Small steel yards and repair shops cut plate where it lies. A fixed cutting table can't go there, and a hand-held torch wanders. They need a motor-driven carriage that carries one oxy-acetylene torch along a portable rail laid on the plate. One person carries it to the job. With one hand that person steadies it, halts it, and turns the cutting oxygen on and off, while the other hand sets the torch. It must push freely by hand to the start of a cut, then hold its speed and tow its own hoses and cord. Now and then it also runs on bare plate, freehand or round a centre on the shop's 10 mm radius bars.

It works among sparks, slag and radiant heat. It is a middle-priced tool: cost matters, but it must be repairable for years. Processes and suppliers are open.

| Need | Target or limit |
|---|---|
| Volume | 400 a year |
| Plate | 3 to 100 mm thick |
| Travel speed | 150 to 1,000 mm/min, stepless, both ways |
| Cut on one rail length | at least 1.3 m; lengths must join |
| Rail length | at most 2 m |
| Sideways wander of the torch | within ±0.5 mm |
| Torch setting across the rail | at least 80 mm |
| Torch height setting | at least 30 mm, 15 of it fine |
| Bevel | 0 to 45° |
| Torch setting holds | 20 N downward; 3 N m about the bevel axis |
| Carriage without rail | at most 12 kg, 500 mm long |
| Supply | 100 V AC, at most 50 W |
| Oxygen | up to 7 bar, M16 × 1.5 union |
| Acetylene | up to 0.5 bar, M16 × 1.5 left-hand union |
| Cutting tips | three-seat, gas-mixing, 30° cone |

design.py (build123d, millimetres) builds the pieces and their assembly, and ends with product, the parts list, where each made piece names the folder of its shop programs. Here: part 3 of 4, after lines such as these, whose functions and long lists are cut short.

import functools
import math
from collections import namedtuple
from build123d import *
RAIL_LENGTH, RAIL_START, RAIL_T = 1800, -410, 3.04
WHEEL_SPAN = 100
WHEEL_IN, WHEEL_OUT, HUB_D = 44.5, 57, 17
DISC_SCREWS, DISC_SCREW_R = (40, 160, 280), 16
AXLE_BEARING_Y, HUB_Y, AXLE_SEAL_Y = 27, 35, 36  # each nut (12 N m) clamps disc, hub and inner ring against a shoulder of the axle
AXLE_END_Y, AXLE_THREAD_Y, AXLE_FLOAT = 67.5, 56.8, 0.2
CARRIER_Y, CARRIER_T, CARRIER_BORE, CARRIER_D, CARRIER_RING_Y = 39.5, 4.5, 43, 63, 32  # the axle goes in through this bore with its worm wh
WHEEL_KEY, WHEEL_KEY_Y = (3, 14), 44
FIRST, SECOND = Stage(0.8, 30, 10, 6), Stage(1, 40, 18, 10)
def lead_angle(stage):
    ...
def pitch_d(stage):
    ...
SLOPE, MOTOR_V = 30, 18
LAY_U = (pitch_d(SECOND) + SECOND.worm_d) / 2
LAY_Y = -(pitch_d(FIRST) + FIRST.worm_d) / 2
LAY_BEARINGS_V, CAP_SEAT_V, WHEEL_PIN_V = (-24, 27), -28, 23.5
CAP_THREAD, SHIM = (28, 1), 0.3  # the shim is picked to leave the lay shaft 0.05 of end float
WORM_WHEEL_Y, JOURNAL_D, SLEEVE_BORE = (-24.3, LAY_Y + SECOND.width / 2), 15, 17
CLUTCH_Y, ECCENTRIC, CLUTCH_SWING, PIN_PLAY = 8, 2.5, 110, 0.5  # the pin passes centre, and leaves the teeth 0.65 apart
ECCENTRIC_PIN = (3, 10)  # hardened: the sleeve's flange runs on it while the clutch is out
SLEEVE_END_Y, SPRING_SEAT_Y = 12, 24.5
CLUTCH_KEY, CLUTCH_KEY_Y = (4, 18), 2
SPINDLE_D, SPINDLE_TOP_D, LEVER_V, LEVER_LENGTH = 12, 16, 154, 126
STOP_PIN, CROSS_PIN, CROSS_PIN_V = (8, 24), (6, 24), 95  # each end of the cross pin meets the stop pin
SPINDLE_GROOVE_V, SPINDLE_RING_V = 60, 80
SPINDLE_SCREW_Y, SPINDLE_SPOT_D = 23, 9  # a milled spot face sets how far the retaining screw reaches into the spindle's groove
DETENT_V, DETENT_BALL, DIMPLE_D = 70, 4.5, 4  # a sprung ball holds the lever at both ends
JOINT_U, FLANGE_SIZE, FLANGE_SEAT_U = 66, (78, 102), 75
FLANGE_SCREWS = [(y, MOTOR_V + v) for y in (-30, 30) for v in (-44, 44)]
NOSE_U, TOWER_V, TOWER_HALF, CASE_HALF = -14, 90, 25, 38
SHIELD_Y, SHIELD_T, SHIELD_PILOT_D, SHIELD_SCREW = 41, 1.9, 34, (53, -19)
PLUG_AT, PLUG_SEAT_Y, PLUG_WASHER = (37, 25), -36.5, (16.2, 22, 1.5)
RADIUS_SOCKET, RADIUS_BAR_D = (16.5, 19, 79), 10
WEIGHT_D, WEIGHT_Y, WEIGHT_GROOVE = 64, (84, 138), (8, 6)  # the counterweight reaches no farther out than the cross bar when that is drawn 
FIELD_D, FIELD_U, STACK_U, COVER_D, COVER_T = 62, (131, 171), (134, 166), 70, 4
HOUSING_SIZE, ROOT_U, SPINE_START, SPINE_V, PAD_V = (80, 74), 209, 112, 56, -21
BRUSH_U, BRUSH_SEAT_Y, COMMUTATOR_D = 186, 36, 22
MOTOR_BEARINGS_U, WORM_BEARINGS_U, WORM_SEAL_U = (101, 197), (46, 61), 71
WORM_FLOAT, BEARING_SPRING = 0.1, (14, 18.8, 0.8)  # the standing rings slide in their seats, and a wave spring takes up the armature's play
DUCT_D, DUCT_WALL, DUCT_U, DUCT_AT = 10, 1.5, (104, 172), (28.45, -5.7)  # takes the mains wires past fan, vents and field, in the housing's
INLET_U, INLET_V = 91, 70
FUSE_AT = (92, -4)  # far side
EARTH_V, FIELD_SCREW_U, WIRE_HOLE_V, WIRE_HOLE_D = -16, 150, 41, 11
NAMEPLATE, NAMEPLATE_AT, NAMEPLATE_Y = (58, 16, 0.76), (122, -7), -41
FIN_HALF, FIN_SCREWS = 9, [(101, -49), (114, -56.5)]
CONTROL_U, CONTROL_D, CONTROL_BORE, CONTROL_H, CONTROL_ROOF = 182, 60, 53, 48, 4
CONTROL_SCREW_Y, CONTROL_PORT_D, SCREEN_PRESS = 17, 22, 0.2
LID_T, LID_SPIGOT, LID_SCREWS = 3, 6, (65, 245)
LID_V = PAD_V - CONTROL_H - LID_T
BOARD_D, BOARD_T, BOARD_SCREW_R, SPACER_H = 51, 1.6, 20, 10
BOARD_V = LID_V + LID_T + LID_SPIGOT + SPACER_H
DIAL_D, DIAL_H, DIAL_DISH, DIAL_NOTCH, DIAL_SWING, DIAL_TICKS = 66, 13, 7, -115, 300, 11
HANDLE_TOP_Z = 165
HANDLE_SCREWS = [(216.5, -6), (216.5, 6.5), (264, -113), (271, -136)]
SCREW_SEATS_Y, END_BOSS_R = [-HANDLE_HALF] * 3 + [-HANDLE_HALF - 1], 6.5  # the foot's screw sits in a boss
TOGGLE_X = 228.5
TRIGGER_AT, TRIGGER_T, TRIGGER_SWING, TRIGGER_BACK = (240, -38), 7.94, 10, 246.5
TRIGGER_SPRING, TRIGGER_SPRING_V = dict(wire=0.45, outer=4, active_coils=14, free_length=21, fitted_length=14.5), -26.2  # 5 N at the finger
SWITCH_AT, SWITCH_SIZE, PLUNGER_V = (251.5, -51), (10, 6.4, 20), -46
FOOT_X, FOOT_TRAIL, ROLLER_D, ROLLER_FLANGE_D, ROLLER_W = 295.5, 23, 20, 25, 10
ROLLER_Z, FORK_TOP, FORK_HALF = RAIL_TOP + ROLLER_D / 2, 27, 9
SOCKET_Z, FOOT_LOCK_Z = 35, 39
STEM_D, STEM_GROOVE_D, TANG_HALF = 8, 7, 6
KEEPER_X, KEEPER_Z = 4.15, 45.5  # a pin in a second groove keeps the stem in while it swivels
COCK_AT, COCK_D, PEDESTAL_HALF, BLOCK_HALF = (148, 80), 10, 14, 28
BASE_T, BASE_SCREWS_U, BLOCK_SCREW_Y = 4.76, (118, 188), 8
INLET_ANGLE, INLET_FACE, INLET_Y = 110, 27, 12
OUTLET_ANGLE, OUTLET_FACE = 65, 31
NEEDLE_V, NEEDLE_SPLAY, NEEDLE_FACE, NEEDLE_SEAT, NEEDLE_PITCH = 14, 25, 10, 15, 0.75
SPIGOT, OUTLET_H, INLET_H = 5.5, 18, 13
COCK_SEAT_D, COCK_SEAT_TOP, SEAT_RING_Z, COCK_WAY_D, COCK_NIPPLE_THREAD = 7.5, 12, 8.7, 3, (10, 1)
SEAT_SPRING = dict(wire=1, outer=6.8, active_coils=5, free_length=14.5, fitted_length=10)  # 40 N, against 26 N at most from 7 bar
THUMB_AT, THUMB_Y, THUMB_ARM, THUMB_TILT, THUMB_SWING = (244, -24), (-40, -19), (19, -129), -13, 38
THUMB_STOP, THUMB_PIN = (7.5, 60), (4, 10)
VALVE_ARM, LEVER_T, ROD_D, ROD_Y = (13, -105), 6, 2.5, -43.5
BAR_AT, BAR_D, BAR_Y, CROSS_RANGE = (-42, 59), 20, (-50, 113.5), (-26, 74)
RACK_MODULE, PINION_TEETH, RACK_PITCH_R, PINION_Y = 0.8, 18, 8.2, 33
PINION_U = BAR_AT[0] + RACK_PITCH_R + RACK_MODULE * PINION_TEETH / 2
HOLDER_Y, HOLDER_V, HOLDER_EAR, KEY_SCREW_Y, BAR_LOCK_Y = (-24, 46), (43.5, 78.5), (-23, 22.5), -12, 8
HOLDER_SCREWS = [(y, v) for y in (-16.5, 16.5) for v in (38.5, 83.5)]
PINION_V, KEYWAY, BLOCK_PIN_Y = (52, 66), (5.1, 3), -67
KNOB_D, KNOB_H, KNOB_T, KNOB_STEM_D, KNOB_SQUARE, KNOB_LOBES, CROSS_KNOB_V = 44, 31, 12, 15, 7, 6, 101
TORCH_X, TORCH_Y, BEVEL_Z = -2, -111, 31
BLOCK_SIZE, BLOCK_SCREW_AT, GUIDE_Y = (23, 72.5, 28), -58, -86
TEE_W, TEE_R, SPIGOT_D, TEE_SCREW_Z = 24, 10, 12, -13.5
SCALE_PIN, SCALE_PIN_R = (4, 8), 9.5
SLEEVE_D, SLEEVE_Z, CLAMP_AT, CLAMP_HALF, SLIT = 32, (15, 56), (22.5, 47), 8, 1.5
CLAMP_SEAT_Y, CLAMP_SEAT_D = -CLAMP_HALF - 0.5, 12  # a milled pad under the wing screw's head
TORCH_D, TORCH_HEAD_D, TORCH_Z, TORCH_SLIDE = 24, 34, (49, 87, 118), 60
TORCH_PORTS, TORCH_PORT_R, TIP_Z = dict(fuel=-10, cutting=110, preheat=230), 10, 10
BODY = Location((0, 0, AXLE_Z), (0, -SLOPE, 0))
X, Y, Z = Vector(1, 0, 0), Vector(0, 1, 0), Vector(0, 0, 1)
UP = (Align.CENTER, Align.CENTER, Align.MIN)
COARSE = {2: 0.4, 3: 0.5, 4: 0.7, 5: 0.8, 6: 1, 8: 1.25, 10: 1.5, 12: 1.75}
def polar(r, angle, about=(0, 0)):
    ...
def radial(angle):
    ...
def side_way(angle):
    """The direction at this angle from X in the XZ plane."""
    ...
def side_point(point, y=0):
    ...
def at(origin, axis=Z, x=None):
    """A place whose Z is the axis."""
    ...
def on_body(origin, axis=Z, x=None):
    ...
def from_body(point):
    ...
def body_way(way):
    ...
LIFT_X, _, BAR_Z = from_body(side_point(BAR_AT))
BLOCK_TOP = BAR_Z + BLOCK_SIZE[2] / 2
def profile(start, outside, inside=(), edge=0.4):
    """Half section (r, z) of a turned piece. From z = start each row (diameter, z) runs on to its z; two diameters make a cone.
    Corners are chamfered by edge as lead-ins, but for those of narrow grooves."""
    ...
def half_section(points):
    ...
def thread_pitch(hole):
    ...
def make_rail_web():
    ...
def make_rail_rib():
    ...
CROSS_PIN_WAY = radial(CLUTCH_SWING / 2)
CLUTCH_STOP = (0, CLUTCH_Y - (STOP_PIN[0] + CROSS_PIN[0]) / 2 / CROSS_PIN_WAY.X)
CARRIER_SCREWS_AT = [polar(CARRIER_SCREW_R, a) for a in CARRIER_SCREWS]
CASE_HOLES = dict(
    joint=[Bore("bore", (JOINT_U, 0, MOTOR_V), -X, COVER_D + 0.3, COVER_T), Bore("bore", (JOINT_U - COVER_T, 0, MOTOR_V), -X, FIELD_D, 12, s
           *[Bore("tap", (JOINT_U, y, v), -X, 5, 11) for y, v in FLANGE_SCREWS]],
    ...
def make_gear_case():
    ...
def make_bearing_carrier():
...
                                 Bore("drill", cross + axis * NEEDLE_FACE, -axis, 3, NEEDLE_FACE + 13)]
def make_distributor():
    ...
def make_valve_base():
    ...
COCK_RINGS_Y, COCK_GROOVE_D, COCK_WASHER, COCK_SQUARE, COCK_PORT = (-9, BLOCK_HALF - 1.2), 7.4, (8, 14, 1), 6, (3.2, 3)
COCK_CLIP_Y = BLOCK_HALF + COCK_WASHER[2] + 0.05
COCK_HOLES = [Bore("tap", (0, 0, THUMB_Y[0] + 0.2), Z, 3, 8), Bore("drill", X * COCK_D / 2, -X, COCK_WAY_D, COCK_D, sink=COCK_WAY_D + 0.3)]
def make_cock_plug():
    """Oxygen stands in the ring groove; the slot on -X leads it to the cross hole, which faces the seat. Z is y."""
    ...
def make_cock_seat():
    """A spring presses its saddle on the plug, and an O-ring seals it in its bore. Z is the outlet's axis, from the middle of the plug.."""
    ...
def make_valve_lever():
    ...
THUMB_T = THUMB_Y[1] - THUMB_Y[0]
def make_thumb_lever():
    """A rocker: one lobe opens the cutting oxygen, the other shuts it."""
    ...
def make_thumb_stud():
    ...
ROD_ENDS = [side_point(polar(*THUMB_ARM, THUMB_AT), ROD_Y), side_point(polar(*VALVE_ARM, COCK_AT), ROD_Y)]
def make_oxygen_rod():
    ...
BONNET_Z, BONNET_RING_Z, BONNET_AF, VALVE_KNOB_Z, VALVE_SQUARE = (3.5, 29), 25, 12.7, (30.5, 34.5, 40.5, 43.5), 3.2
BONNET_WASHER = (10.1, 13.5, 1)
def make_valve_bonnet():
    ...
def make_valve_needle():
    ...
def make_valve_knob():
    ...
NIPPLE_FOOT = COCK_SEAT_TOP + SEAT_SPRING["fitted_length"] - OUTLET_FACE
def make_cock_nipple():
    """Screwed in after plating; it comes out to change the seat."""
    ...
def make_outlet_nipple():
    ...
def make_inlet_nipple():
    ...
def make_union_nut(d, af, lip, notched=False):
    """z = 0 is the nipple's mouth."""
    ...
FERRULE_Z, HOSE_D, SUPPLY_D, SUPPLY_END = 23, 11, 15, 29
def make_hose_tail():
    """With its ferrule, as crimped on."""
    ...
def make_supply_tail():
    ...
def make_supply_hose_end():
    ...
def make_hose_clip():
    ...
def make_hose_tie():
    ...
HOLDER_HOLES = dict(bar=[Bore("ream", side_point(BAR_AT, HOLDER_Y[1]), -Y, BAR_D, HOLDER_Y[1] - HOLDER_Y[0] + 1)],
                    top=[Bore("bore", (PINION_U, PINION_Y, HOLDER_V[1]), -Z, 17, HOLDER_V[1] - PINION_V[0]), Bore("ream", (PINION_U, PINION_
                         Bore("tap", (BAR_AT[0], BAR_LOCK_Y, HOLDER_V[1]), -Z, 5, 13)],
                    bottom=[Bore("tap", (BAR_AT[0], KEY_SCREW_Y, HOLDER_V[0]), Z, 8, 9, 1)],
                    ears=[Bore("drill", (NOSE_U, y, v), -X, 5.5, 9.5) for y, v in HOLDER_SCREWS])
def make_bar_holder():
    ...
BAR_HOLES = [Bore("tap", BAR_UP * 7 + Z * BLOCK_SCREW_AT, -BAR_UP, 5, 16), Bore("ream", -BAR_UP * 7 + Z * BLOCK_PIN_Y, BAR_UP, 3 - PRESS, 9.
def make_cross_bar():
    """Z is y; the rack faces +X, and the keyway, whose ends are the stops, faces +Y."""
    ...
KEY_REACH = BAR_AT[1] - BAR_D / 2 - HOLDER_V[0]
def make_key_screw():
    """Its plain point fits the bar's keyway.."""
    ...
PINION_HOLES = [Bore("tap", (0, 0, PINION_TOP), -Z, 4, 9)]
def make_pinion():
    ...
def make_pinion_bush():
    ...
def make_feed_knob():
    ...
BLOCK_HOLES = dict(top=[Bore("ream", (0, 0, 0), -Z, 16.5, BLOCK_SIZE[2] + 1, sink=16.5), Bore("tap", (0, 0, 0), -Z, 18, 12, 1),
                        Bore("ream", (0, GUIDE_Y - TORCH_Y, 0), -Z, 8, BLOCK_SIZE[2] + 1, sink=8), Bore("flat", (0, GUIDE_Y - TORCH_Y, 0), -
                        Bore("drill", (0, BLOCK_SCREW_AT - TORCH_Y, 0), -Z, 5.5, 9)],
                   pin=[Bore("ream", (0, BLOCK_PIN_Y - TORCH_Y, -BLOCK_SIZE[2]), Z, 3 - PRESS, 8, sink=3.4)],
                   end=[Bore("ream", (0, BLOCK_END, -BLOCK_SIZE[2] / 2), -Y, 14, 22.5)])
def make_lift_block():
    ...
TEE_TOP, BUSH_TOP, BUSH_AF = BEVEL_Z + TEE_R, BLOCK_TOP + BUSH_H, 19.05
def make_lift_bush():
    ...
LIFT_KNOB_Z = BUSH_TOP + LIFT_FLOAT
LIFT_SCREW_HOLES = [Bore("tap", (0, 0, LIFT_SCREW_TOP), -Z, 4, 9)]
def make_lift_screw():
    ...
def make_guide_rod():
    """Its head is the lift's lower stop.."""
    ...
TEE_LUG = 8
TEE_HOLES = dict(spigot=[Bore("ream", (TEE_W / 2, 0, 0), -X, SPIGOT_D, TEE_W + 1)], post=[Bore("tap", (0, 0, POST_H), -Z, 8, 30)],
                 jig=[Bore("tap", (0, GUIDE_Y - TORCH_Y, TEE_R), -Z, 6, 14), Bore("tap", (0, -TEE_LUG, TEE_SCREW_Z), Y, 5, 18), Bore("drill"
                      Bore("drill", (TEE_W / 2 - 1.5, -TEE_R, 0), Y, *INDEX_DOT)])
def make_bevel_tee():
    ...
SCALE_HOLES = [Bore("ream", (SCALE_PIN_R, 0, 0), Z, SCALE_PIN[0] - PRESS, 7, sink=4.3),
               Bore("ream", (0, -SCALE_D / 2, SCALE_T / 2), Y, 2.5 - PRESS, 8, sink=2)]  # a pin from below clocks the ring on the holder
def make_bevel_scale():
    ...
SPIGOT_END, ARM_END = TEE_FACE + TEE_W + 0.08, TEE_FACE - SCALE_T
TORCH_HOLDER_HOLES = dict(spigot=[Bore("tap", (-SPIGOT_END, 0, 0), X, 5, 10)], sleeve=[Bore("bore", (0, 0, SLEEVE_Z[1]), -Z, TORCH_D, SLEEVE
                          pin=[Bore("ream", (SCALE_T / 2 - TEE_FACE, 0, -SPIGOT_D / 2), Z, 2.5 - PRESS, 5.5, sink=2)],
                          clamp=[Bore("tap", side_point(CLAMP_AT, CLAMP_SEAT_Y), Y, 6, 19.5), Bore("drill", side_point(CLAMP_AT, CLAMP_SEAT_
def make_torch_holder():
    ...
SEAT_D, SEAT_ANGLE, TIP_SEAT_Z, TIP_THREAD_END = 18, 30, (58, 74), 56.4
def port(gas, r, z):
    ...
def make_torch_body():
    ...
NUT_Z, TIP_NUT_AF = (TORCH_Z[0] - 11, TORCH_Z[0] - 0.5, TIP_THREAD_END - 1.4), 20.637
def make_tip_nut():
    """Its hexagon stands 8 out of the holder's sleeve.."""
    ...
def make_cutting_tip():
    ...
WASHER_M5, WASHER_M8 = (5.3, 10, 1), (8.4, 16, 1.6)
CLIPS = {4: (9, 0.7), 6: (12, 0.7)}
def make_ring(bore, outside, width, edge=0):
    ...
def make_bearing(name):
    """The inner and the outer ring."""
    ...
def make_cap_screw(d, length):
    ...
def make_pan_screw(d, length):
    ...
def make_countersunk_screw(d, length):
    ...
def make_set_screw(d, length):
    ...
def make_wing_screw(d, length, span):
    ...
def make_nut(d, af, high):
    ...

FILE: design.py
def make_e_clip(groove):
    with BuildPart() as clip:
        add(make_ring(groove, *CLIPS[groove]))
        with Locations((groove, 0, 0)):
            Box(2 * groove, 0.85 * groove, 4, mode=Mode.SUBTRACT)
    return clip.part


def make_circlip(groove, outside, thickness):
    with BuildPart() as clip:
        add(make_ring(groove, outside, thickness))
        with Locations((outside / 2, 0, 0)):
            Box(3, 4.4, thickness, align=UP)
            Box(5, 1, thickness, align=UP, mode=Mode.SUBTRACT)
    return clip.part


def make_o_ring(bore, cord):
    with BuildPart() as ring:
        Torus((bore + cord) / 2, cord / 2)
    return ring.part


def make_dowel(d, length):
    with BuildPart() as dowel:
        revolve(half_section(profile(0, [(d, length)], edge=0.2)), Axis.Z)
    return dowel.part


def make_key(width, length):
    with BuildPart() as key:
        with BuildSketch():
            SlotOverall(length, width)
        extrude(amount=width)
    return key.part


# ---------------------------------------------------------------- Where the pieces go

SIDES = (-1, 1)  # near, far
U, V = body_way(X), body_way(Z)
AXLE_AT = on_body((0, 0, 0), Y)
LAY_AT = on_body((LAY_U, LAY_Y, 0), Z, -X)
MOTOR_AT = on_body((0, 0, MOTOR_V), X, -Y)
WHEEL_AT = [on_body((0, 0, 0), Y * way) for way in SIDES]
BRUSH_AT = [on_body((BRUSH_U, 0, MOTOR_V), Y * way) for way in SIDES]
SPINDLE_AT = on_body((0, CLUTCH_Y, 0))
DETENT_AT = on_body((0, CLUTCH_Y, DETENT_V), Y)
WEIGHT_AT = on_body((RADIUS_SOCKET[0], 0, RADIUS_SOCKET[2]), Y)
CONTROL_AT = on_body((CONTROL_U, 0, PAD_V - CONTROL_H))
LID_AT = on_body((CONTROL_U, 0, LID_V))
DIAL_AT = on_body((CONTROL_U, 0, LID_V - 1 - DIAL_H))
INLET_AT = on_body((INLET_U, 0, INLET_V))
TOGGLE_AT = Pos(TOGGLE_X, 0, HANDLE_TOP_Z + 0.05)
TRIGGER_SPRING_AT = on_body((TRIGGER_BACK, 0, TRIGGER_AT[1] + TRIGGER_SPRING_V), -X)
FOOT_AT = Pos(FOOT_X, 0, 0)
ROLLER_AT = at((FOOT_X - FOOT_TRAIL, 0, ROLLER_Z), Y)
BLOCK_AT = on_body(side_point(COCK_AT))
COCK_PLACE = BLOCK_AT * at((0, 0, 0), Y, OUTLET_WAY)
SEAT_AT = BLOCK_AT * at((0, 0, 0), OUTLET_WAY)
NEEDLE_AT = [BLOCK_AT * at(*needle_axis(way), Z) for way in SIDES]
SUPPLY_AT = [BLOCK_AT * at(INLET_WAY * (INLET_FACE + INLET_H) + Y * way * INLET_Y, INLET_WAY) for way in SIDES]
OUTLET_AT = [BLOCK_AT * at(OUTLET_WAY * (OUTLET_FACE + OUTLET_H) + Y * y, OUTLET_WAY) for y in (-OUTLET_Y, 0, OUTLET_Y)]
THUMB_PLACE = on_body(side_point(THUMB_AT, THUMB_Y[1]), -Y, side_way(THUMB_TILT))
ROD_WAY = (ROD_ENDS[1] - ROD_ENDS[0]).normalized()
PINION_AT = on_body((PINION_U, PINION_Y, 0), Z, -X)
LIFT_AT = Pos(LIFT_X, TORCH_Y, 0)
TEE_AT = LIFT_AT * Pos(0, 0, BEVEL_Z)
SCALE_AT = TEE_AT * at((TEE_W / 2, 0, 0), X, Y)
TORCH_AT = Pos(TORCH_X, TORCH_Y, 0)
HOLDER_AT = TORCH_AT * Pos(0, 0, BEVEL_Z)
PORT_AT = [TORCH_AT * Pos(port(gas, TORCH_PORT_R, TORCH_Z[2] + OUTLET_H)) for gas in TORCH_PORTS]
FUEL_UNIONS, OXYGEN_UNIONS = [OUTLET_AT[0], PORT_AT[0]], OUTLET_AT[1:] + PORT_AT[1:]
KNOB_AT = [PINION_AT * Pos(0, 0, CROSS_KNOB_V), LIFT_AT * Pos(0, 0, LIFT_KNOB_Z)]
TIE_AT = at((34, -126, 362), Vector(0.67, 0.51, 0.54).normalized(), Vector(0.514, -0.843, 0.158).normalized())


def up(z):
    return Pos(0, 0, z)


def axis_of(place):
    return place.z_axis.direction


if __name__ == "__main__":
    inner_6001, outer_6001 = make_bearing("6001")
    inner_608, outer_608 = make_bearing("608")
    inner_6000, outer_6000 = make_bearing("6000")
    inner_626, outer_626 = make_bearing("626")
    small_bearings = [*[LAY_AT * up(v) for v in LAY_BEARINGS_V], *[MOTOR_AT * up(u) for u in WORM_BEARINGS_U]]
    rib, wheel, disc, knob, valve_knob = make_rail_rib(), make_drive_wheel(), make_wheel_disc(), make_feed_knob(), make_valve_knob()
    nipple, inlet_nipple, hose_tail = make_outlet_nipple(), make_inlet_nipple(), make_hose_tail()
    pan_4x10, cap_5x16 = make_pan_screw(4, 10), make_cap_screw(5, 16)
    assembly = Compound(children=[
        Pos(RAIL_START, 0, 0) * make_rail_web(),  # Rail web-1
        *[Pos(RAIL_START, y, RAIL_T) * rib for y in (-WHEEL_SPAN / 2, 0, WHEEL_SPAN / 2)],  # Rail rib
        BODY * make_gear_case(),  # Gear case-1
        BODY * make_motor_housing(),  # Motor housing-1
        *[on_body((FLANGE_SEAT_U, y, v), X) * cap_5x16 for y, v in FLANGE_SCREWS],  # Cap screw M5x16
        MOTOR_AT * make_gear_cover(),  # Gear cover-1
        MOTOR_AT * up(O_RING_U) * make_o_ring(58, 2),  # Cover O-ring-1
        on_body(side_point(PLUG_AT, PLUG_SEAT_Y), -Y) * make_ring(*PLUG_WASHER),  # Plug washer-1
        on_body(side_point(PLUG_AT, PLUG_SEAT_Y - PLUG_WASHER[2]), -Y) * make_grease_plug(),  # Grease plug-1
        on_body(Vector(RADIUS_SOCKET) + Z * (WEIGHT_GROOVE[0] / 2 + 20), Z, radial(100)) * make_wing_screw(5, 20, 22),  # Wing screw M5x20-1
        at((0, -SHIELD_Y, 0), -Y) * make_heat_shield(),  # Heat shield-1
        on_body(side_point(SHIELD_SCREW, -SHIELD_Y - SHIELD_T), -Y) * make_pan_screw(4, 6),  # Pan screw M4x6-1
        on_body(side_point(NAMEPLATE_AT, NAMEPLATE_Y), -Y) * make_nameplate(),  # Nameplate-1
        *[on_body(side_point(p, -FIN_HALF), -Y) * make_pan_screw(5, 10) for p in FIN_SCREWS],  # Pan screw M5x10

        AXLE_AT * make_axle(),  # Axle-1
        AXLE_AT * make_bearing_carrier(),  # Bearing carrier-1
        AXLE_AT * up(CARRIER_RING_Y) * make_o_ring(39, 2),  # Carrier O-ring-1
        *[on_body(side_point(p, CARRIER_Y + CARRIER_T - 0.12), Y) * make_countersunk_screw(4, 12) for p in CARRIER_SCREWS_AT],  # Carrier screw
        *[place * up(AXLE_BEARING_Y) * inner_6001 for place in WHEEL_AT],  # Axle bearing inner
        *[place * up(AXLE_BEARING_Y) * outer_6001 for place in WHEEL_AT],  # Axle bearing outer
        *[place * up(AXLE_SEAL_Y) * make_ring(HUB_D, 28, 6, 0.3) for place in WHEEL_AT],  # Axle seal
        *[AXLE_AT * at((floor, 0, y), X, Z) * make_key(*WHEEL_KEY) for y, _, _, floor in AXLE_KEYSEATS[::2]],  # Wheel key
        AXLE_AT * at((AXLE_KEYSEATS[1][3], 0, CLUTCH_KEY_Y), X, Z) * make_key(*CLUTCH_KEY),  # Clutch key-1
        *[place * wheel for place in WHEEL_AT],  # Drive wheel
        *[place * disc for place in WHEEL_AT],  # Wheel disc
        *[place * Pos(*polar(DISC_SCREW_R, a), WHEEL_OUT) * pan_4x10 for place in WHEEL_AT for a in DISC_SCREWS],  # Pan screw M4x10
        *[place * up(WHEEL_OUT) * make_ring(*WASHER_M8) for place in WHEEL_AT],  # Axle washer
        *[place * up(WHEEL_OUT + WASHER_M8[2]) * make_nut(8, 13, 8) for place in WHEEL_AT],  # Axle nut
        AXLE_AT * up(WORM_WHEEL_Y[0] - AXLE_CLIP[2]) * make_circlip(*AXLE_CLIP),  # Axle clip-1
        AXLE_AT * up(LAY_Y) * make_axle_worm_wheel(),  # Axle worm wheel-1
        AXLE_AT * make_clutch_sleeve(),  # Clutch sleeve-1
        AXLE_AT * up(SLEEVE_END_Y) * make_clutch_spring(),  # Clutch spring-1
        SPINDLE_AT * make_clutch_spindle(),  # Clutch spindle-1
        SPINDLE_AT * up(SPINDLE_RING_V) * make_o_ring(9, 1.5),  # Spindle O-ring-1
        SPINDLE_AT * at(Z * LEVER_V, -Y) * make_clutch_lever(),  # Clutch lever-1
        SPINDLE_AT * up(SPINDLE_TOP_V) * make_set_screw(6, 6),  # Set screw M6x6-1
        SPINDLE_AT * Pos(-ECCENTRIC, 0, SPINDLE_FOOT_V - 3.5) * make_dowel(*ECCENTRIC_PIN),  # Dowel 3x10-1
        on_body((*CLUTCH_STOP, TOWER_V - 15)) * make_dowel(*STOP_PIN),  # Clutch stop-1
        SPINDLE_AT * at(Z * CROSS_PIN_V - CROSS_PIN_WAY * CROSS_PIN[1] / 2, CROSS_PIN_WAY) * make_dowel(*CROSS_PIN),  # Cross pin-1
        on_body((0, SPINDLE_SCREW_Y, SPINDLE_GROOVE_V), Y) * pan_4x10,  # Pan screw M4x10-7
        DETENT_AT * make_detent(),  # Clutch detent-1
        DETENT_AT * up(DETENT_SEAT) * make_detent_ball(),  # Detent ball-1

        LAY_AT * make_lay_shaft(),  # Lay worm shaft-1
        on_body((LAY_U, LAY_Y, MOTOR_V), Z, Y) * make_lay_worm_wheel(),  # Lay worm wheel-1
        on_body((LAY_U, LAY_Y - 6, WHEEL_PIN_V), Y) * make_dowel(2.5, 12),  # Dowel 2.5x12-1
        LAY_AT * up(LAY_BEARINGS_V[0] - SHIM) * make_ring(16.1, 21.9, SHIM),  # Lay shaft shim-1
        LAY_AT * make_bearing_cap(),  # Bearing cap-1
        MOTOR_AT * up(LAY_U) * make_input_worm(),  # Input worm-1
        MOTOR_AT * up(LAY_U + INPUT_CLIP) * make_circlip(*WORM_CLIP),  # Worm clip-1
        MOTOR_AT * up(WORM_SEAL_U) * make_ring(8, 22, 7, 0.3),  # Worm seal-1
        *[place * inner_608 for place in small_bearings],  # Worm bearing inner
        *[place * outer_608 for place in small_bearings],  # Worm bearing outer

        MOTOR_AT * make_field(),  # Motor field-1
        on_body((FIELD_SCREW_U, 0, MOTOR_V + FIELD_D / 2 + 6)) * make_set_screw(5, 6),  # Set screw M5x6-1
        MOTOR_AT * make_armature(),  # Motor armature-1
        MOTOR_AT * make_fan(),  # Fan-1
        MOTOR_AT * up(MOTOR_BEARINGS_U[0]) * inner_6000,  # Front motor bearing inner-1
        MOTOR_AT * up(MOTOR_BEARINGS_U[0]) * outer_6000,  # Front motor bearing outer-1
        MOTOR_AT * up(MOTOR_BEARINGS_U[1]) * inner_626,  # Rear motor bearing inner-1

        MOTOR_AT * up(MOTOR_BEARINGS_U[1]) * outer_626,  # Rear motor bearing outer-1
        MOTOR_AT * up(MOTOR_BEARINGS_U[1] + 6) * make_ring(*BEARING_SPRING),  # Bearing spring-1
        MOTOR_AT * make_commutator_guard(),  # Commutator guard-1
        on_body((0, *DUCT_AT), X) * make_wire_duct(),  # Wire duct-1
        *[place * make_brush_holder() for place in BRUSH_AT],  # Brush holder
        *[place * make_brush() for place in BRUSH_AT],  # Carbon brush
        *[place * up(BRUSH_Y[1]) * make_brush_spring() for place in BRUSH_AT],  # Brush spring
        *[place * make_brush_cap() for place in BRUSH_AT],  # Brush cap

        INLET_AT * make_receptacle(),  # Power receptacle-1
        INLET_AT * make_cord_plug(),  # Cord plug-1
        on_body(side_point(FUSE_AT, HOUSING_SIZE[0] / 2), Y) * make_fuse_holder(),  # Fuse holder-1
        on_body((INLET_U, 0, EARTH_V), Z, -Y) * make_earth_lug(),  # Earth lug-1
        on_body((INLET_U, 0, EARTH_V + 0.8)) * make_ring(4.3, 8, 0.5),  # Toothed washer-1
        on_body((INLET_U, 0, EARTH_V + 1.3)) * make_pan_screw(4, 6),  # Pan screw M4x6-2
        CONTROL_AT * make_controller_housing(),  # Controller housing-1
        *[CONTROL_AT * at((0, way * CONTROL_SCREW_Y, CONTROL_H - CONTROL_ROOF), -Z) * pan_4x10 for way in SIDES],  # Pan screw M4x10
        CONTROL_AT * up(CONTROL_H - CONTROL_ROOF) * make_cable_bush(CONTROL_PORT_D),  # Controller bush-1
        on_body((ROOT_U, 0, WIRE_HOLE_V), -X) * make_cable_bush(WIRE_HOLE_D),  # Handle bush-1
        CONTROL_AT * up(LID_SPIGOT) * make_ring(CONTROL_BORE - 0.6, CONTROL_BORE + SCREEN_PRESS, CONTROL_H - CONTROL_ROOF - LID_SPIGOT),  # Spark screen-1
        LID_AT * make_controller_lid(),  # Controller lid-1
        *[CONTROL_AT * at(radial(a) * CONTROL_D / 2 + Z * LID_SPIGOT / 2, radial(a)) * make_pan_screw(3, 8) for a in LID_SCREWS],  # Pan screw M3x8
        *[LID_AT * Pos(*p, LID_T + LID_SPIGOT) * make_spacer() for p in BOARD_SCREWS],  # Board spacer
        on_body((CONTROL_U, 0, BOARD_V)) * make_controller_board(),  # Controller board-1
        *[on_body((CONTROL_U + x, y, BOARD_V + BOARD_T)) * make_pan_screw(3, 6) for x, y in BOARD_SCREWS],  # Pan screw M3x6
        LID_AT * make_potentiometer(),  # Potentiometer-1
        LID_AT * make_potentiometer_shaft(),  # Potentiometer shaft-1
        LID_AT * up(-5) * make_nut(10, 16, 5),  # Potentiometer nut-1
        DIAL_AT * make_speed_dial(),  # Speed dial-1
        DIAL_AT * at(radial(DIAL_NOTCH) * 13 + Z * 3.5, radial(DIAL_NOTCH)) * make_set_screw(4, 10),  # Set screw M4x10-1

        BODY * make_near_handle(),  # Near handle-1
        BODY * make_far_handle(),  # Far handle-1
        *[on_body(side_point(p, y + 0.12), -Y) * make_countersunk_screw(4, 25) for p, y in zip(HANDLE_SCREWS, SCREW_SEATS_Y)],  # Handle screw
        TOGGLE_AT * make_toggle_switch(),  # Direction switch-1
        TOGGLE_AT * up(TOGGLE_PIVOT) * make_toggle_lever(),  # Direction lever-1
        TOGGLE_AT * make_nut(6, 10, 3.2),  # Switch nut-1
        on_body(side_point(SWITCH_AT)) * make_microswitch(),  # Microswitch-1
        on_body((TRIGGER_BACK - PLUNGER_OUT, 0, PLUNGER_V), X) * make_switch_plunger(),  # Microswitch plunger-1
        *[on_body(side_point(p, -6), Y) * make_dowel(2.5, 12) for p in SWITCH_PINS],  # Dowel 2.5x12
        on_body(side_point(TRIGGER_AT, TRIGGER_T / 2), -Y) * make_trigger(),  # Trigger-1
        TRIGGER_SPRING_AT * coil(**TRIGGER_SPRING),  # Trigger spring-1
        on_body(side_point(TRIGGER_AT, -8), Y) * make_dowel(3, 16),  # Dowel 3x16-1

        FOOT_AT * up(SOCKET_Z) * make_foot_socket(),  # Foot socket-1
        FOOT_AT * make_foot_stem(),  # Foot stem-1
        FOOT_AT * at((KEEPER_X, -TANG_HALF, KEEPER_Z), Y) * make_dowel(2.5, 12),  # Dowel 2.5x12-4
        FOOT_AT * at((-STEM_GROOVE_D / 2 - 8, 0, FOOT_LOCK_Z), -X) * make_wing_screw(4, 8, 17),  # Wing screw M4x8-1
        FOOT_AT * make_foot_fork(),  # Foot fork-1
        ROLLER_AT * make_guide_roller(),  # Guide roller-1
        ROLLER_AT * make_roller_pin(),  # Roller pin-1
        ROLLER_AT * up(FORK_HALF + 0.08) * make_e_clip(4),  # Roller clip-1

        on_body((0, 0, SPINE_V)) * make_valve_base(),  # Valve base-1
        *[on_body((u, 0, SPINE_V + BASE_T)) * make_pan_screw(5, 10) for u in BASE_SCREWS_U],  # Pan screw M5x10
        *[on_body((COCK_AT[0], way * BLOCK_SCREW_Y, SPINE_V + 0.12), -Z) * make_countersunk_screw(4, 12) for way in SIDES],  # Distributor screw
        BLOCK_AT * make_distributor(),  # Distributor-1
        COCK_PLACE * make_cock_plug(),  # Cock plug-1
        *[COCK_PLACE * up(y) * make_o_ring(7.5, 1.5) for y in COCK_RINGS_Y],  # Cock O-ring
        COCK_PLACE * up(BLOCK_HALF + 0.03) * make_ring(*COCK_WASHER),  # Cock washer-1
        COCK_PLACE * up(COCK_CLIP_Y + 0.03) * make_e_clip(6),  # Cock clip-1
        on_body(side_point(COCK_AT, THUMB_Y[0] + LEVER_T), -Y, side_way(VALVE_ARM[1])) * make_valve_lever(),  # Valve lever-1
        on_body(side_point(COCK_AT, THUMB_Y[0]), -Y) * make_ring(3.2, 9, 0.8),  # Lever washer-1
        on_body(side_point(COCK_AT, THUMB_Y[0] - 0.8), -Y) * make_pan_screw(3, 6),  # Pan screw M3x6
        THUMB_PLACE * make_thumb_lever(),  # Thumb lever-1
        THUMB_PLACE * make_thumb_stud(),  # Thumb stud-1
        THUMB_PLACE * up(THUMB_T) * make_ring(8.4, 15, 0.5),  # Wave washer-1
        on_body(side_point(polar(*THUMB_STOP, THUMB_AT), THUMB_Y[1] + 6), -Y) * make_dowel(*THUMB_PIN),  # Thumb stop-1
        on_body(ROD_ENDS[0], ROD_WAY.cross(Y), ROD_WAY) * make_oxygen_rod(),  # Oxygen rod-1
        *[on_body(side_point((end.X, end.Z), THUMB_Y[0] + LEVER_T + 0.2), Y) * make_ring(ROD_D - 0.09, 7, 1) for end in ROD_ENDS],  # Rod retainer
        *[place * make_valve_bonnet() for place in NEEDLE_AT],  # Valve bonnet
        NEEDLE_AT[0] * up(NEEDLE_FACE) * make_ring(*BONNET_WASHER),  # Fuel washer-1
        *[place * make_ring(*BONNET_WASHER) for place in (NEEDLE_AT[1] * up(NEEDLE_FACE), SEAT_AT * up(OUTLET_FACE))],  # Oxygen washer
        *[place * up(BONNET_RING_Z) * make_o_ring(5, 1.5) for place in NEEDLE_AT],  # Needle O-ring
        *[place * make_valve_needle() for place in NEEDLE_AT],  # Valve needle
        NEEDLE_AT[0] * valve_knob,  # Fuel knob-1
        NEEDLE_AT[1] * valve_knob,  # Oxygen knob-1
        *[place * up(VALVE_KNOB_Z[2]) * make_nut(3, 5.5, 2.4) for place in NEEDLE_AT],  # Knob nut
        SEAT_AT * make_cock_seat(),  # Cock seat-1
        SEAT_AT * up(SEAT_RING_Z) * make_o_ring(5, 1.5),  # Seat O-ring-1
        SEAT_AT * up(COCK_SEAT_TOP) * coil(**SEAT_SPRING),  # Seat spring-1
        SEAT_AT * up(OUTLET_FACE) * make_cock_nipple(),  # Cock nipple-1
        OUTLET_AT[0] * up(-OUTLET_H) * nipple,  # Fuel outlet-1
        OUTLET_AT[2] * up(-OUTLET_H) * nipple,  # Outlet nipple-1
        PORT_AT[0] * up(-OUTLET_H) * nipple,  # Fuel nipple-1
        *[place * up(-OUTLET_H) * nipple for place in PORT_AT[1:]],  # Hose nipple
        *[place * make_union_nut(12, 14, 8.3, notched=True) for place in FUEL_UNIONS],  # Fuel hose nut
        *[place * hose_tail for place in FUEL_UNIONS],  # Fuel hose tail
        *[place * make_union_nut(12, 14, 8.3) for place in OXYGEN_UNIONS],  # Hose nut
        *[place * hose_tail for place in OXYGEN_UNIONS],  # Hose tail
        TIE_AT * make_hose_tie(),  # Hose tie-1
        SUPPLY_AT[0] * up(-INLET_H) * inlet_nipple,  # Fuel inlet-1
        SUPPLY_AT[1] * up(-INLET_H) * inlet_nipple,  # Oxygen inlet-1
        SUPPLY_AT[0] * make_union_nut(16, 19, 9.3, notched=True),  # Fuel nut-1
        SUPPLY_AT[1] * make_union_nut(16, 19, 9.3),  # Oxygen nut-1
        SUPPLY_AT[0] * make_supply_tail(),  # Fuel tail-1
        SUPPLY_AT[1] * make_supply_tail(),  # Oxygen tail-1
        SUPPLY_AT[0] * make_supply_hose_end(),  # Fuel hose end-1
        SUPPLY_AT[1] * make_supply_hose_end(),  # Oxygen hose end-1
        *[place * make_hose_clip() for place in SUPPLY_AT],  # Hose clip

        BODY * make_bar_holder(),  # Bar holder-1
        *[on_body((HOLDER_EAR[0], y, v), -X) * cap_5x16 for y, v in HOLDER_SCREWS],  # Cap screw M5x16
        on_body(side_point(BAR_AT), Y) * make_cross_bar(),  # Cross bar-1
        on_body((BAR_AT[0], KEY_SCREW_Y, HOLDER_V[0]), -Z) * make_key_screw(),  # Key screw-1
        on_body((BAR_AT[0], BAR_LOCK_Y, BAR_AT[1] + BAR_D / 2 + 12), Z, Y) * make_wing_screw(5, 12, 22),  # Wing screw M5x12-1
        PINION_AT * make_pinion(),  # Pinion-1
        PINION_AT * make_pinion_bush(),  # Pinion bush-1
        *[place * knob for place in KNOB_AT],  # Feed knob
        *[place * up(KNOB_H) * make_ring(4.3, 12, 1) for place in KNOB_AT],  # Knob washer
        *[place * up(KNOB_H + 1) * make_pan_screw(4, 8) for place in KNOB_AT],  # Pan screw M4x8
        WEIGHT_AT * make_weight_bar(),  # Weight bar-1
        WEIGHT_AT * make_counterweight(),  # Counterweight-1
        on_body((RADIUS_SOCKET[0], sum(WEIGHT_Y) / 2, RADIUS_SOCKET[2] + RADIUS_BAR_D / 2 + 6)) * make_set_screw(6, 6),  # Set screw M6x6-2

        LIFT_AT * up(BLOCK_TOP) * make_lift_block(),  # Lift block-1
        Pos(LIFT_X, BLOCK_SCREW_AT, BLOCK_TOP) * make_ring(*WASHER_M5),  # Washer M5-1
        Pos(LIFT_X, BLOCK_SCREW_AT, BLOCK_TOP + WASHER_M5[2]) * make_pan_screw(5, 20),  # Pan screw M5x20-1
        Pos(LIFT_X, BLOCK_PIN_Y, BLOCK_TOP - BLOCK_SIZE[2]) * make_dowel(3, 16),  # Dowel 3x16-2
        LIFT_AT * make_lift_bush(),  # Lift bush-1
        LIFT_AT * make_lift_screw(),  # Lift screw-1
        Pos(LIFT_X, GUIDE_Y, 0) * make_guide_rod(),  # Guide rod-1
        TEE_AT * make_bevel_tee(),  # Bevel tee-1
        TEE_AT * at((0, -TEE_LUG, TEE_SCREW_Z), -Y) * make_wing_screw(5, 16, 22),  # Wing screw M5x16-1
        HOLDER_AT * make_torch_holder(),  # Torch holder-1
        SCALE_AT * make_bevel_scale(),  # Bevel scale-1
        SCALE_AT * Pos(SCALE_PIN_R, 0, -2.5) * make_dowel(*SCALE_PIN),  # Bevel stop-1
        SCALE_AT * at(Vector(SCALE_HOLES[1].at), Y) * make_dowel(2.5, 12),  # Dowel 2.5x12-5
        HOLDER_AT * at((-SPIGOT_END, 0, 0), -X) * make_ring(5.3, 15, 1.2),  # Spigot washer-1
        HOLDER_AT * at((-SPIGOT_END - 1.2, 0, 0), -X) * make_pan_screw(5, 8),  # Pan screw M5x8-1
        HOLDER_AT * at(side_point(CLAMP_AT, CLAMP_SEAT_Y), -Y, side_way(55)) * make_wing_screw(6, 16, 38),  # Wing screw M6x16-1
        TORCH_AT * make_torch_body(),  # Torch body-1
        TORCH_AT * make_cutting_tip(),  # Cutting tip-1
        TORCH_AT * make_tip_nut(),  # Tip nut-1
    ])


# ---------------------------------------------------------------- Product

def copies(name, *numbers):
    return [f"{name}-{n}" for n in numbers]


def male(d, z0, z1, pitch=None, **more):
    return {"male": True, "d": d, "pitch": pitch or COARSE[d], "from": [0, 0, z0], "to": [0, 0, z1], **more}


def female(d, z0, z1, pitch=None, **more):
    return {**male(d, z0, z1, pitch, **more), "male": False}


def tapped(*groups):
    return [{"male": False, "d": h.d, "pitch": thread_pitch(h), "from": Vector(h.at), "to": Vector(h.at) + Vector(h.along) * h.depth} for group in groups for h in group if h.kind == "tap"]


def made(name, material, finish, *threads):
    return name, {"folder": name.lower().replace(" ", "_"), "material": material, "finish": finish, **({"threads": list(threads)} if threads else {})}


def bought(name, what, finish=None, material=None, grams=None, *threads, **more):
    words = dict(finish=finish, material=material, grams=grams, threads=list(threads), **more)
    return name, {"bought": what, **{word: value for word, value in words.items() if value}}


def put(names, way=None, travel=40, **more):
    return {"put": [names] if isinstance(names, str) else names, **({"from": way, "travel": travel} if way else {}), **more}


def group(name, *steps):
    return {"group": name, "steps": list(steps)}


def put_copies(steps):
    return [copy for step in steps for copy in (put_copies(step["steps"]) if "group" in step else step["put"]) if copy[0] != "@"]


def plain(value):
    """The same, with lists of numbers for vectors."""
    if isinstance(value, dict):
        return {key: plain(item) for key, item in value.items()}
    if isinstance(value, (list, tuple, Vector)):
        return [plain(item) for item in value]
    return round(value, 6) if isinstance(value, float) else value


def bearing(name, n):
    return [f"{name} inner-{n}", f"{name} outer-{n}"]


def hinge(name, on, moves, place, limits=None, **more):
    return {"name": name, "type": "hinge", "on": on, "moves": moves, "at": place.position, "axis": axis_of(place), **({"range": limits} if limits else {}), **more}


def slide(name, on, moves, place, limits, **more):
    return {**hinge(name, on, moves, place, limits, **more), "type": "slide"}


def along(points, bodies="carriage", first=None, last=None):
    """A cable's points with the direction in which it passes each."""
    points = [Vector(p) for p in points]
    steps = [(b - a).normalized() for a, b in zip(points, points[1:])]
    ways = [first or steps[0], *[(a + b).normalized() for a, b in zip(steps, steps[1:])], last or steps[-1]]
    return [[bodies if isinstance(bodies, str) else bodies[k], p, w] for k, (p, w) in enumerate(zip(points, ways))]


def wire(colour, *points):
    """0.5 mm2 heat-resistant wire, through points (u, y, v)."""
    return {"d": 1.5, "finish": f"{colour} plastic", "through": along([from_body(p) for p in points])}


def torch_hose(k, colour, strand, rising, falling):
    start, end = (place * up(FERRULE_Z - 2) for place in (PORT_AT[k], OUTLET_AT[k]))
    tie = [(TIE_AT * Pos(*polar(HOSE_D * 0.6, strand), z)).position for z in (-8, 8)]
    points = [start.position, *rising, *tie, *falling, end.position]
    through = along(points, ["torch", "torch", "cross slide"] + ["carriage"] * (len(points) - 3), Z, -axis_of(end))
    for point in through[len(rising) + 1:len(rising) + 3]:
        point[2] = axis_of(TIE_AT)
    return {"d": HOSE_D, "finish": f"{colour} rubber", "through": through}


def trailing(d, colour, start, *points):
    return {"d": d, "finish": f"{colour} rubber", "through": along([start.position, *points], first=axis_of(start))}


CAST, ALLOY, BRASS, BRONZE = "aluminium A356", "aluminium 6061-T6", "brass C360", "phosphor bronze"
MILD, C45, CASE_HARDENING, STAINLESS = "mild steel S235", "steel C45", "case-hardening steel 16MnCr5", "stainless steel 303"
POLISHED = "polished aluminium"
MOTOR = "permanent-magnet DC motor 90 V 25 W 6500 rpm, frameless"
TOGGLE, MICROSWITCH, POTENTIOMETER = "toggle switch DPDT centre-off 250 V 3 A", "microswitch SPDT 250 V 3 A, 1.5 N, switching at 0.6 of 1.9 mm", "potentiometer 24 mm 100k linear, with an insulating shaft, for mains circuits"
DETENT = "spring plunger M8x16 with a 4.5 ball, 38 to 68 N over 1.5 mm"
FUEL_HOSE_UNION = "hose union M12x1 left-hand, notched nut and tail with ferrule"
HOSE_UNION, FUEL_UNION, OXYGEN_UNION = "hose union M12x1, nut and tail with ferrule", "hose union M16x1.5 left-hand, nut and tail with check valve", "hose union M16x1.5, nut and tail with check valve"

PIECES = [
    made("Rail web", MILD, "black paint"),
    made("Rail rib", MILD, "black paint"),
    made("Gear case", CAST, POLISHED, *tapped(*CASE_HOLES.values())),
    made("Motor housing", CAST, POLISHED, *tapped(*HOUSING_HOLES.values())),
    made("Near handle", CAST, POLISHED, *tapped(*handle_holes(-1))),
    made("Far handle", CAST, POLISHED, *tapped(*handle_holes(1))),
    made("Gear cover", "free-cutting steel 11SMnPb30", "blackened steel"),
    made("Bearing carrier", ALLOY, "aluminium"),
    made("Weight bar", STAINLESS, "stainless steel"),
    made("Counterweight", MILD, "black paint", *tapped(WEIGHT_HOLES)),
    made("Grease plug", BRASS, "brass", male(16, -5.5, -1.5, 1)),
    made("Heat shield", "stainless steel 304", "stainless steel"),
    made("Nameplate", "aluminium 5052-H32", "black paint"),
    made("Axle", C45, "blackened steel", male(8, -AXLE_END_Y, -AXLE_THREAD_Y), male(8, AXLE_THREAD_Y, AXLE_END_Y)),
    made("Drive wheel", C45, "zinc steel", *tapped(WHEEL_HOLES)),
    made("Wheel disc", C45, "zinc steel"),
    made("Axle worm wheel", BRONZE, "bronze"),
    made("Clutch sleeve", CASE_HARDENING, "steel"),
    made("Clutch spring", "spring steel", "steel"),
    made("Clutch spindle", STAINLESS, "stainless steel", *tapped(SPINDLE_HOLES)),
    made("Clutch lever", STAINLESS, "stainless steel"),
    made("Lay worm shaft", CASE_HARDENING, "steel"),
    made("Lay worm wheel", BRONZE, "bronze"),
    made("Bearing cap", BRASS, "brass", male(CAP_THREAD[0], CAP_SEAT_V + 1.8, LAY_BEARINGS_V[0] + 7, CAP_THREAD[1])),
    made("Input worm", CASE_HARDENING, "steel"),
    made("Fan", "PA12", "grey plastic"),
    made("Commutator guard", "phenolic laminate", "brown plastic"),
    made("Wire duct", "phenolic laminate", "brown plastic"),
    made("Controller housing", ALLOY, POLISHED),
    made("Controller lid", ALLOY, POLISHED, *tapped(LID_HOLES)),
    made("Controller board", "FR4", "green"),
    made("Speed dial", ALLOY, "aluminium", *tapped(DIAL_HOLES)),
    made("Trigger", "brass C260", "brass"),
    made("Foot socket", ALLOY, POLISHED, *tapped(SOCKET_HOLES)),
    made("Foot stem", STAINLESS, "stainless steel", male(6, FORK_TOP - 9, FORK_TOP - 1.5)),
    made("Foot fork", MILD, "nickel", *tapped(FORK_HOLES)),
    made("Guide roller", BRONZE, "nickel"),
    made("Roller pin", STAINLESS, "stainless steel"),
    made("Valve base", "aluminium 5052-H32", "aluminium"),
    made("Distributor", BRASS, "nickel", *tapped(*DISTRIBUTOR_HOLES.values())),
    made("Cock plug", STAINLESS, "stainless steel", *tapped(COCK_HOLES)),
    made("Valve lever", ALLOY, POLISHED),
    made("Thumb lever", ALLOY, POLISHED),
    made("Thumb stud", STAINLESS, "stainless steel", male(5, -7.5, -1.5)),
    made("Oxygen rod", "stainless steel 304", "stainless steel"),
    made("Valve bonnet", BRASS, "nickel", male(10, BONNET_Z[0], NEEDLE_FACE - 1.6, 1), female(6, BONNET_Z[0], 16, NEEDLE_PITCH)),
    made("Valve needle", STAINLESS, "stainless steel", male(6, 4.25, 13, NEEDLE_PITCH), male(3, VALVE_KNOB_Z[2] - 0.1, VALVE_KNOB_Z[3] + 0.5)),
    made("Fuel knob", ALLOY, "#8a2a22 paint"),
    made("Oxygen knob", ALLOY, POLISHED),
    made("Hose nipple", BRASS, "brass", male(12, OUTLET_H - 9, OUTLET_H, 1)),
    made("Outlet nipple", BRASS, "nickel", male(12, OUTLET_H - 9, OUTLET_H, 1)),
    made("Fuel nipple", BRASS, "brass", male(12, OUTLET_H - 9, OUTLET_H, 1, left=True)),
    made("Fuel outlet", BRASS, "nickel", male(12, OUTLET_H - 9, OUTLET_H, 1, left=True)),
    made("Cock nipple", BRASS, "nickel", male(12, OUTLET_H - 9, OUTLET_H, 1), male(COCK_NIPPLE_THREAD[0], NIPPLE_FOOT, -1.6, COCK_NIPPLE_THREAD[1])),
    made("Cock seat", "PTFE", "white plastic"),
    made("Fuel inlet", BRASS, "nickel", male(16, INLET_H - 9, INLET_H, 1.5, left=True)),
    made("Oxygen inlet", BRASS, "nickel", male(16, INLET_H - 9, INLET_H, 1.5)),
    made("Bar holder", BRASS, "nickel", *tapped(*HOLDER_HOLES.values())),
    made("Cross bar", STAINLESS, "stainless steel", *tapped(BAR_HOLES)),
    made("Key screw", BRONZE, "bronze", male(8, 0.2 - KEY_REACH, -1.5, 1)),
    made("Pinion", STAINLESS, "stainless steel", *tapped(PINION_HOLES)),
    made("Pinion bush", BRASS, "brass"),
    made("Feed knob", ALLOY, POLISHED),
    made("Lift block", ALLOY, "aluminium", *tapped(*BLOCK_HOLES.values())),
    made("Lift bush", BRASS, "brass", male(18, BLOCK_TOP - 10, BLOCK_TOP - 1.8, 1)),
    made("Lift screw", STAINLESS, "stainless steel", male(8, 55, BUSH_TOP - 10.5), *tapped(LIFT_SCREW_HOLES)),
    made("Guide rod", STAINLESS, "stainless steel", male(6, TEE_TOP - 8.5, TEE_TOP - 1.5)),
    made("Bevel tee", BRASS, "brass", *tapped(*TEE_HOLES.values())),
    made("Bevel scale", BRASS, "brass"),
    made("Torch holder", "brass CC754S", "brass", *tapped(*TORCH_HOLDER_HOLES.values())),
    made("Torch body", BRASS, "brass", female(20, TORCH_Z[0], TIP_THREAD_END, 1)),
    made("Tip nut", BRASS, "brass", male(20, NUT_Z[1] + 1.6, NUT_Z[2], 1)),

    bought("Motor field", MOTOR, "steel", MILD, 450),
    bought("Motor armature", MOTOR, "copper", "electrical steel M400-50A", 440),
    bought("Brush holder", "cartridge brush holder 5 x 6, 12 mm", "black plastic", "bakelite", 6, female(8, 30, BRUSH_SEAT_Y + 1, 0.75)),
    bought("Carbon brush", "carbon brush 5 x 6 x 10", "dark grey", None, 1),
    bought("Brush spring", "compression spring 0.4 x 4.6, free length 20", "bronze", BRONZE, 0.3),
    bought("Brush cap", "brush cap M8x0.75", "black plastic", "bakelite", 1, male(8, 31, BRUSH_SEAT_Y + 1, 0.75)),
    bought("Power receptacle", "metal circular receptacle, 3 poles, 250 V 5 A", "chrome", "zinc", 28, male(18, -10, 0, 1), male(18, 19, 26, 1)),
    bought("Cord plug", "metal circular plug with cord clamp, 3 poles, 250 V 5 A", "chrome", "zinc", 32, female(18, 19, 26, 1)),
    bought("Fuse holder", "panel fuse holder 5 x 20 with fuse T1A 250 V", "black plastic", "bakelite", 6, male(12, -8, 0, 1)),
    bought("Controller bush", "cable bush for a 22 mm hole", "black rubber", "silicone"),
    bought("Handle bush", "cable bush for an 11 mm hole", "black rubber", "silicone"),
    bought("Spark screen", "strainer tube of sintered stainless wire mesh, 0.5 mm openings", "dark grey", "stainless steel 304", 8),
    bought("Earth lug", "ring terminal M4", "tin", "copper"),
    bought("Board spacer", "hexagon spacer M3 x 10, male and female", "brass", BRASS, 2, male(3, -5, 0), female(3, SPACER_H - 6.5, SPACER_H)),
    bought("Potentiometer", POTENTIOMETER, "zinc steel", None, 14, male(10, -5.5, LID_T, 0.75)),
    bought("Potentiometer shaft", POTENTIOMETER, "black plastic", "PA6-GF30", 1),
    bought("Direction switch", TOGGLE, "chrome", None, 8, male(6, -5.5, 6, 0.75)),
    bought("Direction lever", TOGGLE, "black plastic", None, 1),
    bought("Microswitch", MICROSWITCH, "black plastic", None, 2),
    bought("Microswitch plunger", MICROSWITCH, "red plastic", None, 0.1),

    bought("Trigger spring", "compression spring 0.45 x 4, 14 coils, free length 21", "steel", "spring steel", 0.2),
    bought("Seat spring", "compression spring 1 x 6.8, 5 coils, free length 14.5, degreased", "stainless steel", "stainless spring steel 301", 0.8),
    bought("Bearing spring", "wave spring washer for a 626 bearing, free height 1.8", "blackened steel", "spring steel", 0.2),
    bought("Clutch detent", DETENT, "blackened steel", None, 4, male(8, DETENT_FACE, DETENT_FACE + 16)),
    bought("Detent ball", DETENT, "steel", "bearing steel 100Cr6", 0.4),
    bought("Cutting tip", "three-seat gas-mixing cutting tip, 30 degree cone", "copper", "copper", 56),
    bought("Hose nut", HOSE_UNION, "brass", BRASS, 10, female(12, -8, 1, 1)),
    bought("Hose tail", HOSE_UNION, "brass", BRASS, 14),
    bought("Fuel hose nut", FUEL_HOSE_UNION, "brass", BRASS, 10, female(12, -8, 1, 1, left=True)),
    bought("Fuel hose tail", FUEL_HOSE_UNION, "brass", BRASS, 14),
    bought("Fuel nut", FUEL_UNION, "brass", BRASS, 18, female(16, -8, 1, 1.5, left=True)),
    bought("Fuel tail", FUEL_UNION, "brass", BRASS, 12),
    bought("Oxygen nut", OXYGEN_UNION, "brass", BRASS, 18, female(16, -8, 1, 1.5)),
    bought("Oxygen tail", OXYGEN_UNION, "brass", BRASS, 12),
    # The supply hoses run on from these ends as cables. Their flashback arrestors sit at the regulators and are left out
    bought("Fuel hose end", "acetylene hose 9 x 15, ISO 3821", "#b85c2a rubber", "rubber EPDM", 3),
    bought("Oxygen hose end", "oxygen hose 9 x 15, ISO 3821", "black rubber", "rubber EPDM", 3),
    bought("Hose clip", "worm-drive hose clip 12 to 16", "stainless steel", "stainless steel 304", 6),
    bought("Hose tie", "PVC tape, wound round the hoses", "#2a4fb0 plastic", "PVC", 1),
    bought("Axle seal", "shaft seal 17 x 28 x 6 FKM", "black rubber", "rubber FKM", 5),
    bought("Worm seal", "shaft seal 8 x 22 x 7 FKM", "black rubber", "rubber FKM", 4),
    bought("Axle nut", "all-metal lock nut ISO 7042 M8", "zinc steel", C45, 6, female(8, 0, 8)),
    bought("Wheel key", "parallel key DIN 6885 3 x 3 x 14", "steel", C45, 1),
    bought("Clutch key", "parallel key DIN 6885 4 x 4 x 18", "steel", C45, 2),
    bought("Lay shaft shim", "shim ring DIN 988 16 x 22 x 0.3", "steel", "steel DC01"),
    bought("Worm clip", "circlip DIN 471 8 x 0.8", "blackened steel", "spring steel", 0.2, flexible=True),
    bought("Axle clip", "circlip DIN 471 15 x 1", "blackened steel", "spring steel", 0.7, flexible=True),
    bought("Cock washer", "shim ring DIN 988 8 x 14 x 1", "stainless steel", "stainless steel 304"),
    bought("Rod retainer", "push-on retaining washer 2.5", "blackened steel", "spring steel", 0.2),
    bought("Toothed washer", "serrated lock washer DIN 6798 M4", "zinc steel", "spring steel"),
    bought("Fuel washer", "aluminium sealing washer DIN 7603 10 x 13.5 x 1", "aluminium", "aluminium 1050-H14"),  # acetylene must not touch copper
    bought("Oxygen washer", "copper sealing washer DIN 7603 10 x 13.5 x 1", "copper", "copper"),
    bought("Plug washer", "copper sealing washer DIN 7603 16 x 22 x 1.5", "copper", "copper"),
    bought("Lever washer", "large washer ISO 7093 M3", "zinc steel", MILD, 0.4),
    bought("Knob washer", "large washer ISO 7093 M4", "zinc steel", MILD, 0.8),
    bought("Spigot washer", "large washer ISO 7093 M5", "zinc steel", MILD, 1.5),
    *[bought(f"Wing screw M{d}x{length}", f"wing screw M{d}x{length}, {span} across the wings", "chrome", MILD, grams, male(d, 0, -length))
      for d, length, span, grams in ((4, 8, 17, 3), (5, 12, 22, 6), (5, 16, 22, 6.5), (5, 20, 22, 7), (6, 16, 38, 15))],
    *[bought(f"{name} {ring}", f"BEARING {size}") for ring in ("inner", "outer")
      for name, size in (("Axle bearing", 6001), ("Worm bearing", 608), ("Front motor bearing", 6000), ("Rear motor bearing", 626))],
    *[bought(f"Pan screw {size}", f"ISO7045 {size}") for size in ("M3x6", "M3x8", "M4x6", "M4x8", "M4x10", "M5x8", "M5x10", "M5x20")],
    *[bought(f"Set screw {size}", f"ISO4026 {size}") for size in ("M4x10", "M5x6", "M6x6")],
    *[bought(f"Dowel {size}", f"ISO2338 {size}") for size in ("2.5x12", "3x16")],
    *[bought(name, f"hardened dowel pin ISO 8734 {d} x {length}", "steel", "bearing steel 100Cr6")
      for name, (d, length) in (("Dowel 3x10", ECCENTRIC_PIN), ("Clutch stop", STOP_PIN), ("Cross pin", CROSS_PIN), ("Thumb stop", THUMB_PIN), ("Bevel stop", SCALE_PIN))],
    *[bought(*pair) for pair in {"Cap screw M5x16": "ISO4762 M5x16", "Carrier screw": "ISO10642 M4x12", "Handle screw": "ISO10642 M4x25", "Distributor screw": "ISO10642 M4x12",
                                 "Washer M5": "ISO7089 M5", "Axle washer": "ISO7089 M8", "Wave washer": "DIN137 M8", "Knob nut": "ISO4032 M3",
                                 "Potentiometer nut": "ISO4035 M10x0.75", "Switch nut": "ISO4035 M6x0.75", "Roller clip": "DIN6799 4", "Cock clip": "DIN6799 6"}.items()],
    *[bought(name, f"ORING {size}", None, "rubber FKM") for name, size in (("Cover O-ring", "58x2"), ("Spindle O-ring", "9x1.5"), ("Cock O-ring", "7.5x1.5"),
                                                                          ("Carrier O-ring", "39x2"), ("Seat O-ring", "5x1.5"))],
    bought("Needle O-ring", "ORING 5x1.5", None, "rubber EPDM"),  # bears the acetone that comes with acetylene
]

# The axle's worm wheel is listed with the axle, as when the clutch is in; with the clutch out the axle turns inside it
# The input worm is listed with the armature, whose tongue turns it. Wing screws are listed with what they clamp, as when tight
MOVING = {
    "axle": ["Axle-1", "Axle worm wheel-1", "Axle clip-1", "Clutch key-1", *copies("Pan screw M4x10", *range(1, 7)),
             *[copy for name in ("Axle bearing inner", "Wheel key", "Drive wheel", "Wheel disc", "Axle washer", "Axle nut") for copy in copies(name, 1, 2)]],
    "clutch sleeve": ["Clutch sleeve-1"],
    "clutch lever": ["Clutch spindle-1", "Clutch lever-1", "Set screw M6x6-1", "Spindle O-ring-1", "Dowel 3x10-1", "Cross pin-1"],
    "detent": ["Detent ball-1"],
    "lay shaft": ["Lay worm shaft-1", "Lay worm wheel-1", "Dowel 2.5x12-1", *copies("Worm bearing inner", 1, 2)],
    "rotor": ["Motor armature-1", "Fan-1", "Input worm-1", "Worm clip-1", *copies("Worm bearing inner", 3, 4), "Front motor bearing inner-1", "Rear motor bearing inner-1"],
    "dial": ["Speed dial-1", "Potentiometer shaft-1", "Set screw M4x10-1"],
    "direction lever": ["Direction lever-1"],
    "trigger": ["Trigger-1"],
    "plunger": ["Microswitch plunger-1"],
    "foot": ["Foot fork-1", "Foot stem-1", "Roller pin-1", "Roller clip-1"],
    "roller": ["Guide roller-1"],
    "thumb lever": ["Thumb lever-1"],
    "oxygen rod": ["Oxygen rod-1", *copies("Rod retainer", 1, 2)],
    "cock": ["Cock plug-1", *copies("Cock O-ring", 1, 2), "Cock washer-1", "Cock clip-1", "Valve lever-1", "Lever washer-1", "Pan screw M3x6-4"],
    "fuel needle": ["Valve needle-1", "Fuel knob-1", "Knob nut-1"],
    "oxygen needle": ["Valve needle-2", "Oxygen knob-1", "Knob nut-2"],
    "pinion": ["Pinion-1", "Feed knob-1", "Knob washer-1", "Pan screw M4x8-1"],
    "cross slide": ["Cross bar-1", "Lift block-1", "Washer M5-1", "Pan screw M5x20-1", "Dowel 3x16-2", "Lift bush-1"],
    "lift screw": ["Lift screw-1", "Feed knob-2", "Knob washer-2", "Pan screw M4x8-2"],
    "lift slide": ["Bevel tee-1", "Guide rod-1", "Wing screw M5x16-1"],
    "bevel holder": ["Torch holder-1", "Bevel scale-1", "Bevel stop-1", "Dowel 2.5x12-5", "Spigot washer-1", "Pan screw M5x8-1", "Wing screw M6x16-1"],
    "torch": ["Torch body-1", "Cutting tip-1", "Tip nut-1", "Fuel nipple-1", "Fuel hose nut-2", "Fuel hose tail-2",
              *copies("Hose nipple", 1, 2), *copies("Hose nut", 3, 4), *copies("Hose tail", 3, 4)],
}

ORDER = [
    put("Rail web-1"), put(copies("Rail rib", 1, 2, 3), Z),
    group("carriage",
          put("Gear case-1"),
          group("lay shaft", put("Lay worm shaft-1"), put("Lay worm wheel-1", V), put("Dowel 2.5x12-1", -Y), put(bearing("Worm bearing", 2), V), put(bearing("Worm bearing", 1), -V)),
          put("@lay shaft", -V, 80), put("Lay shaft shim-1", -V), put("Bearing cap-1", -V),
          group("axle", put("Axle-1"), put("Clutch key-1", U), *[put(name, -Y, 100) for name in ("Clutch spring-1", "Clutch sleeve-1", "Axle worm wheel-1", "Axle clip-1")]),
          put("@axle", path=[Y * 26, Y * 100], lead=math.pi * pitch_d(SECOND) / math.tan(math.radians(lead_angle(SECOND))), at=AXLE_AT.position),
          group("carrier", put("Bearing carrier-1"), put("Carrier O-ring-1", -Y)), put("@carrier", Y, 50), put(copies("Carrier screw", 1, 2, 3), Y),
          *[step for n, way in enumerate(SIDES, 1) for step in (put(bearing("Axle bearing", n), Y * way), put(f"Axle seal-{n}", Y * way))],
          group("clutch lever", put("Clutch spindle-1"), put("Spindle O-ring-1", -V), put("Dowel 3x10-1", -V), put("Cross pin-1", body_way(CROSS_PIN_WAY)), put("Clutch lever-1", -Y),
                put("Set screw M6x6-1", V)),
          put("Clutch stop-1", V), put("@clutch lever", V, 90), put("Pan screw M4x10-7", Y), put(["Clutch detent-1", "Detent ball-1"], Y),
          put("Plug washer-1", -Y), put("Grease plug-1", -Y),
          group("gear cover", put("Gear cover-1"), put("Cover O-ring-1", -U), put(bearing("Worm bearing", 3), -U), put("Input worm-1", -U, 80),
                put(bearing("Worm bearing", 4), U, 60), put("Worm clip-1", U, 60), put("Worm seal-1", U, 60)),
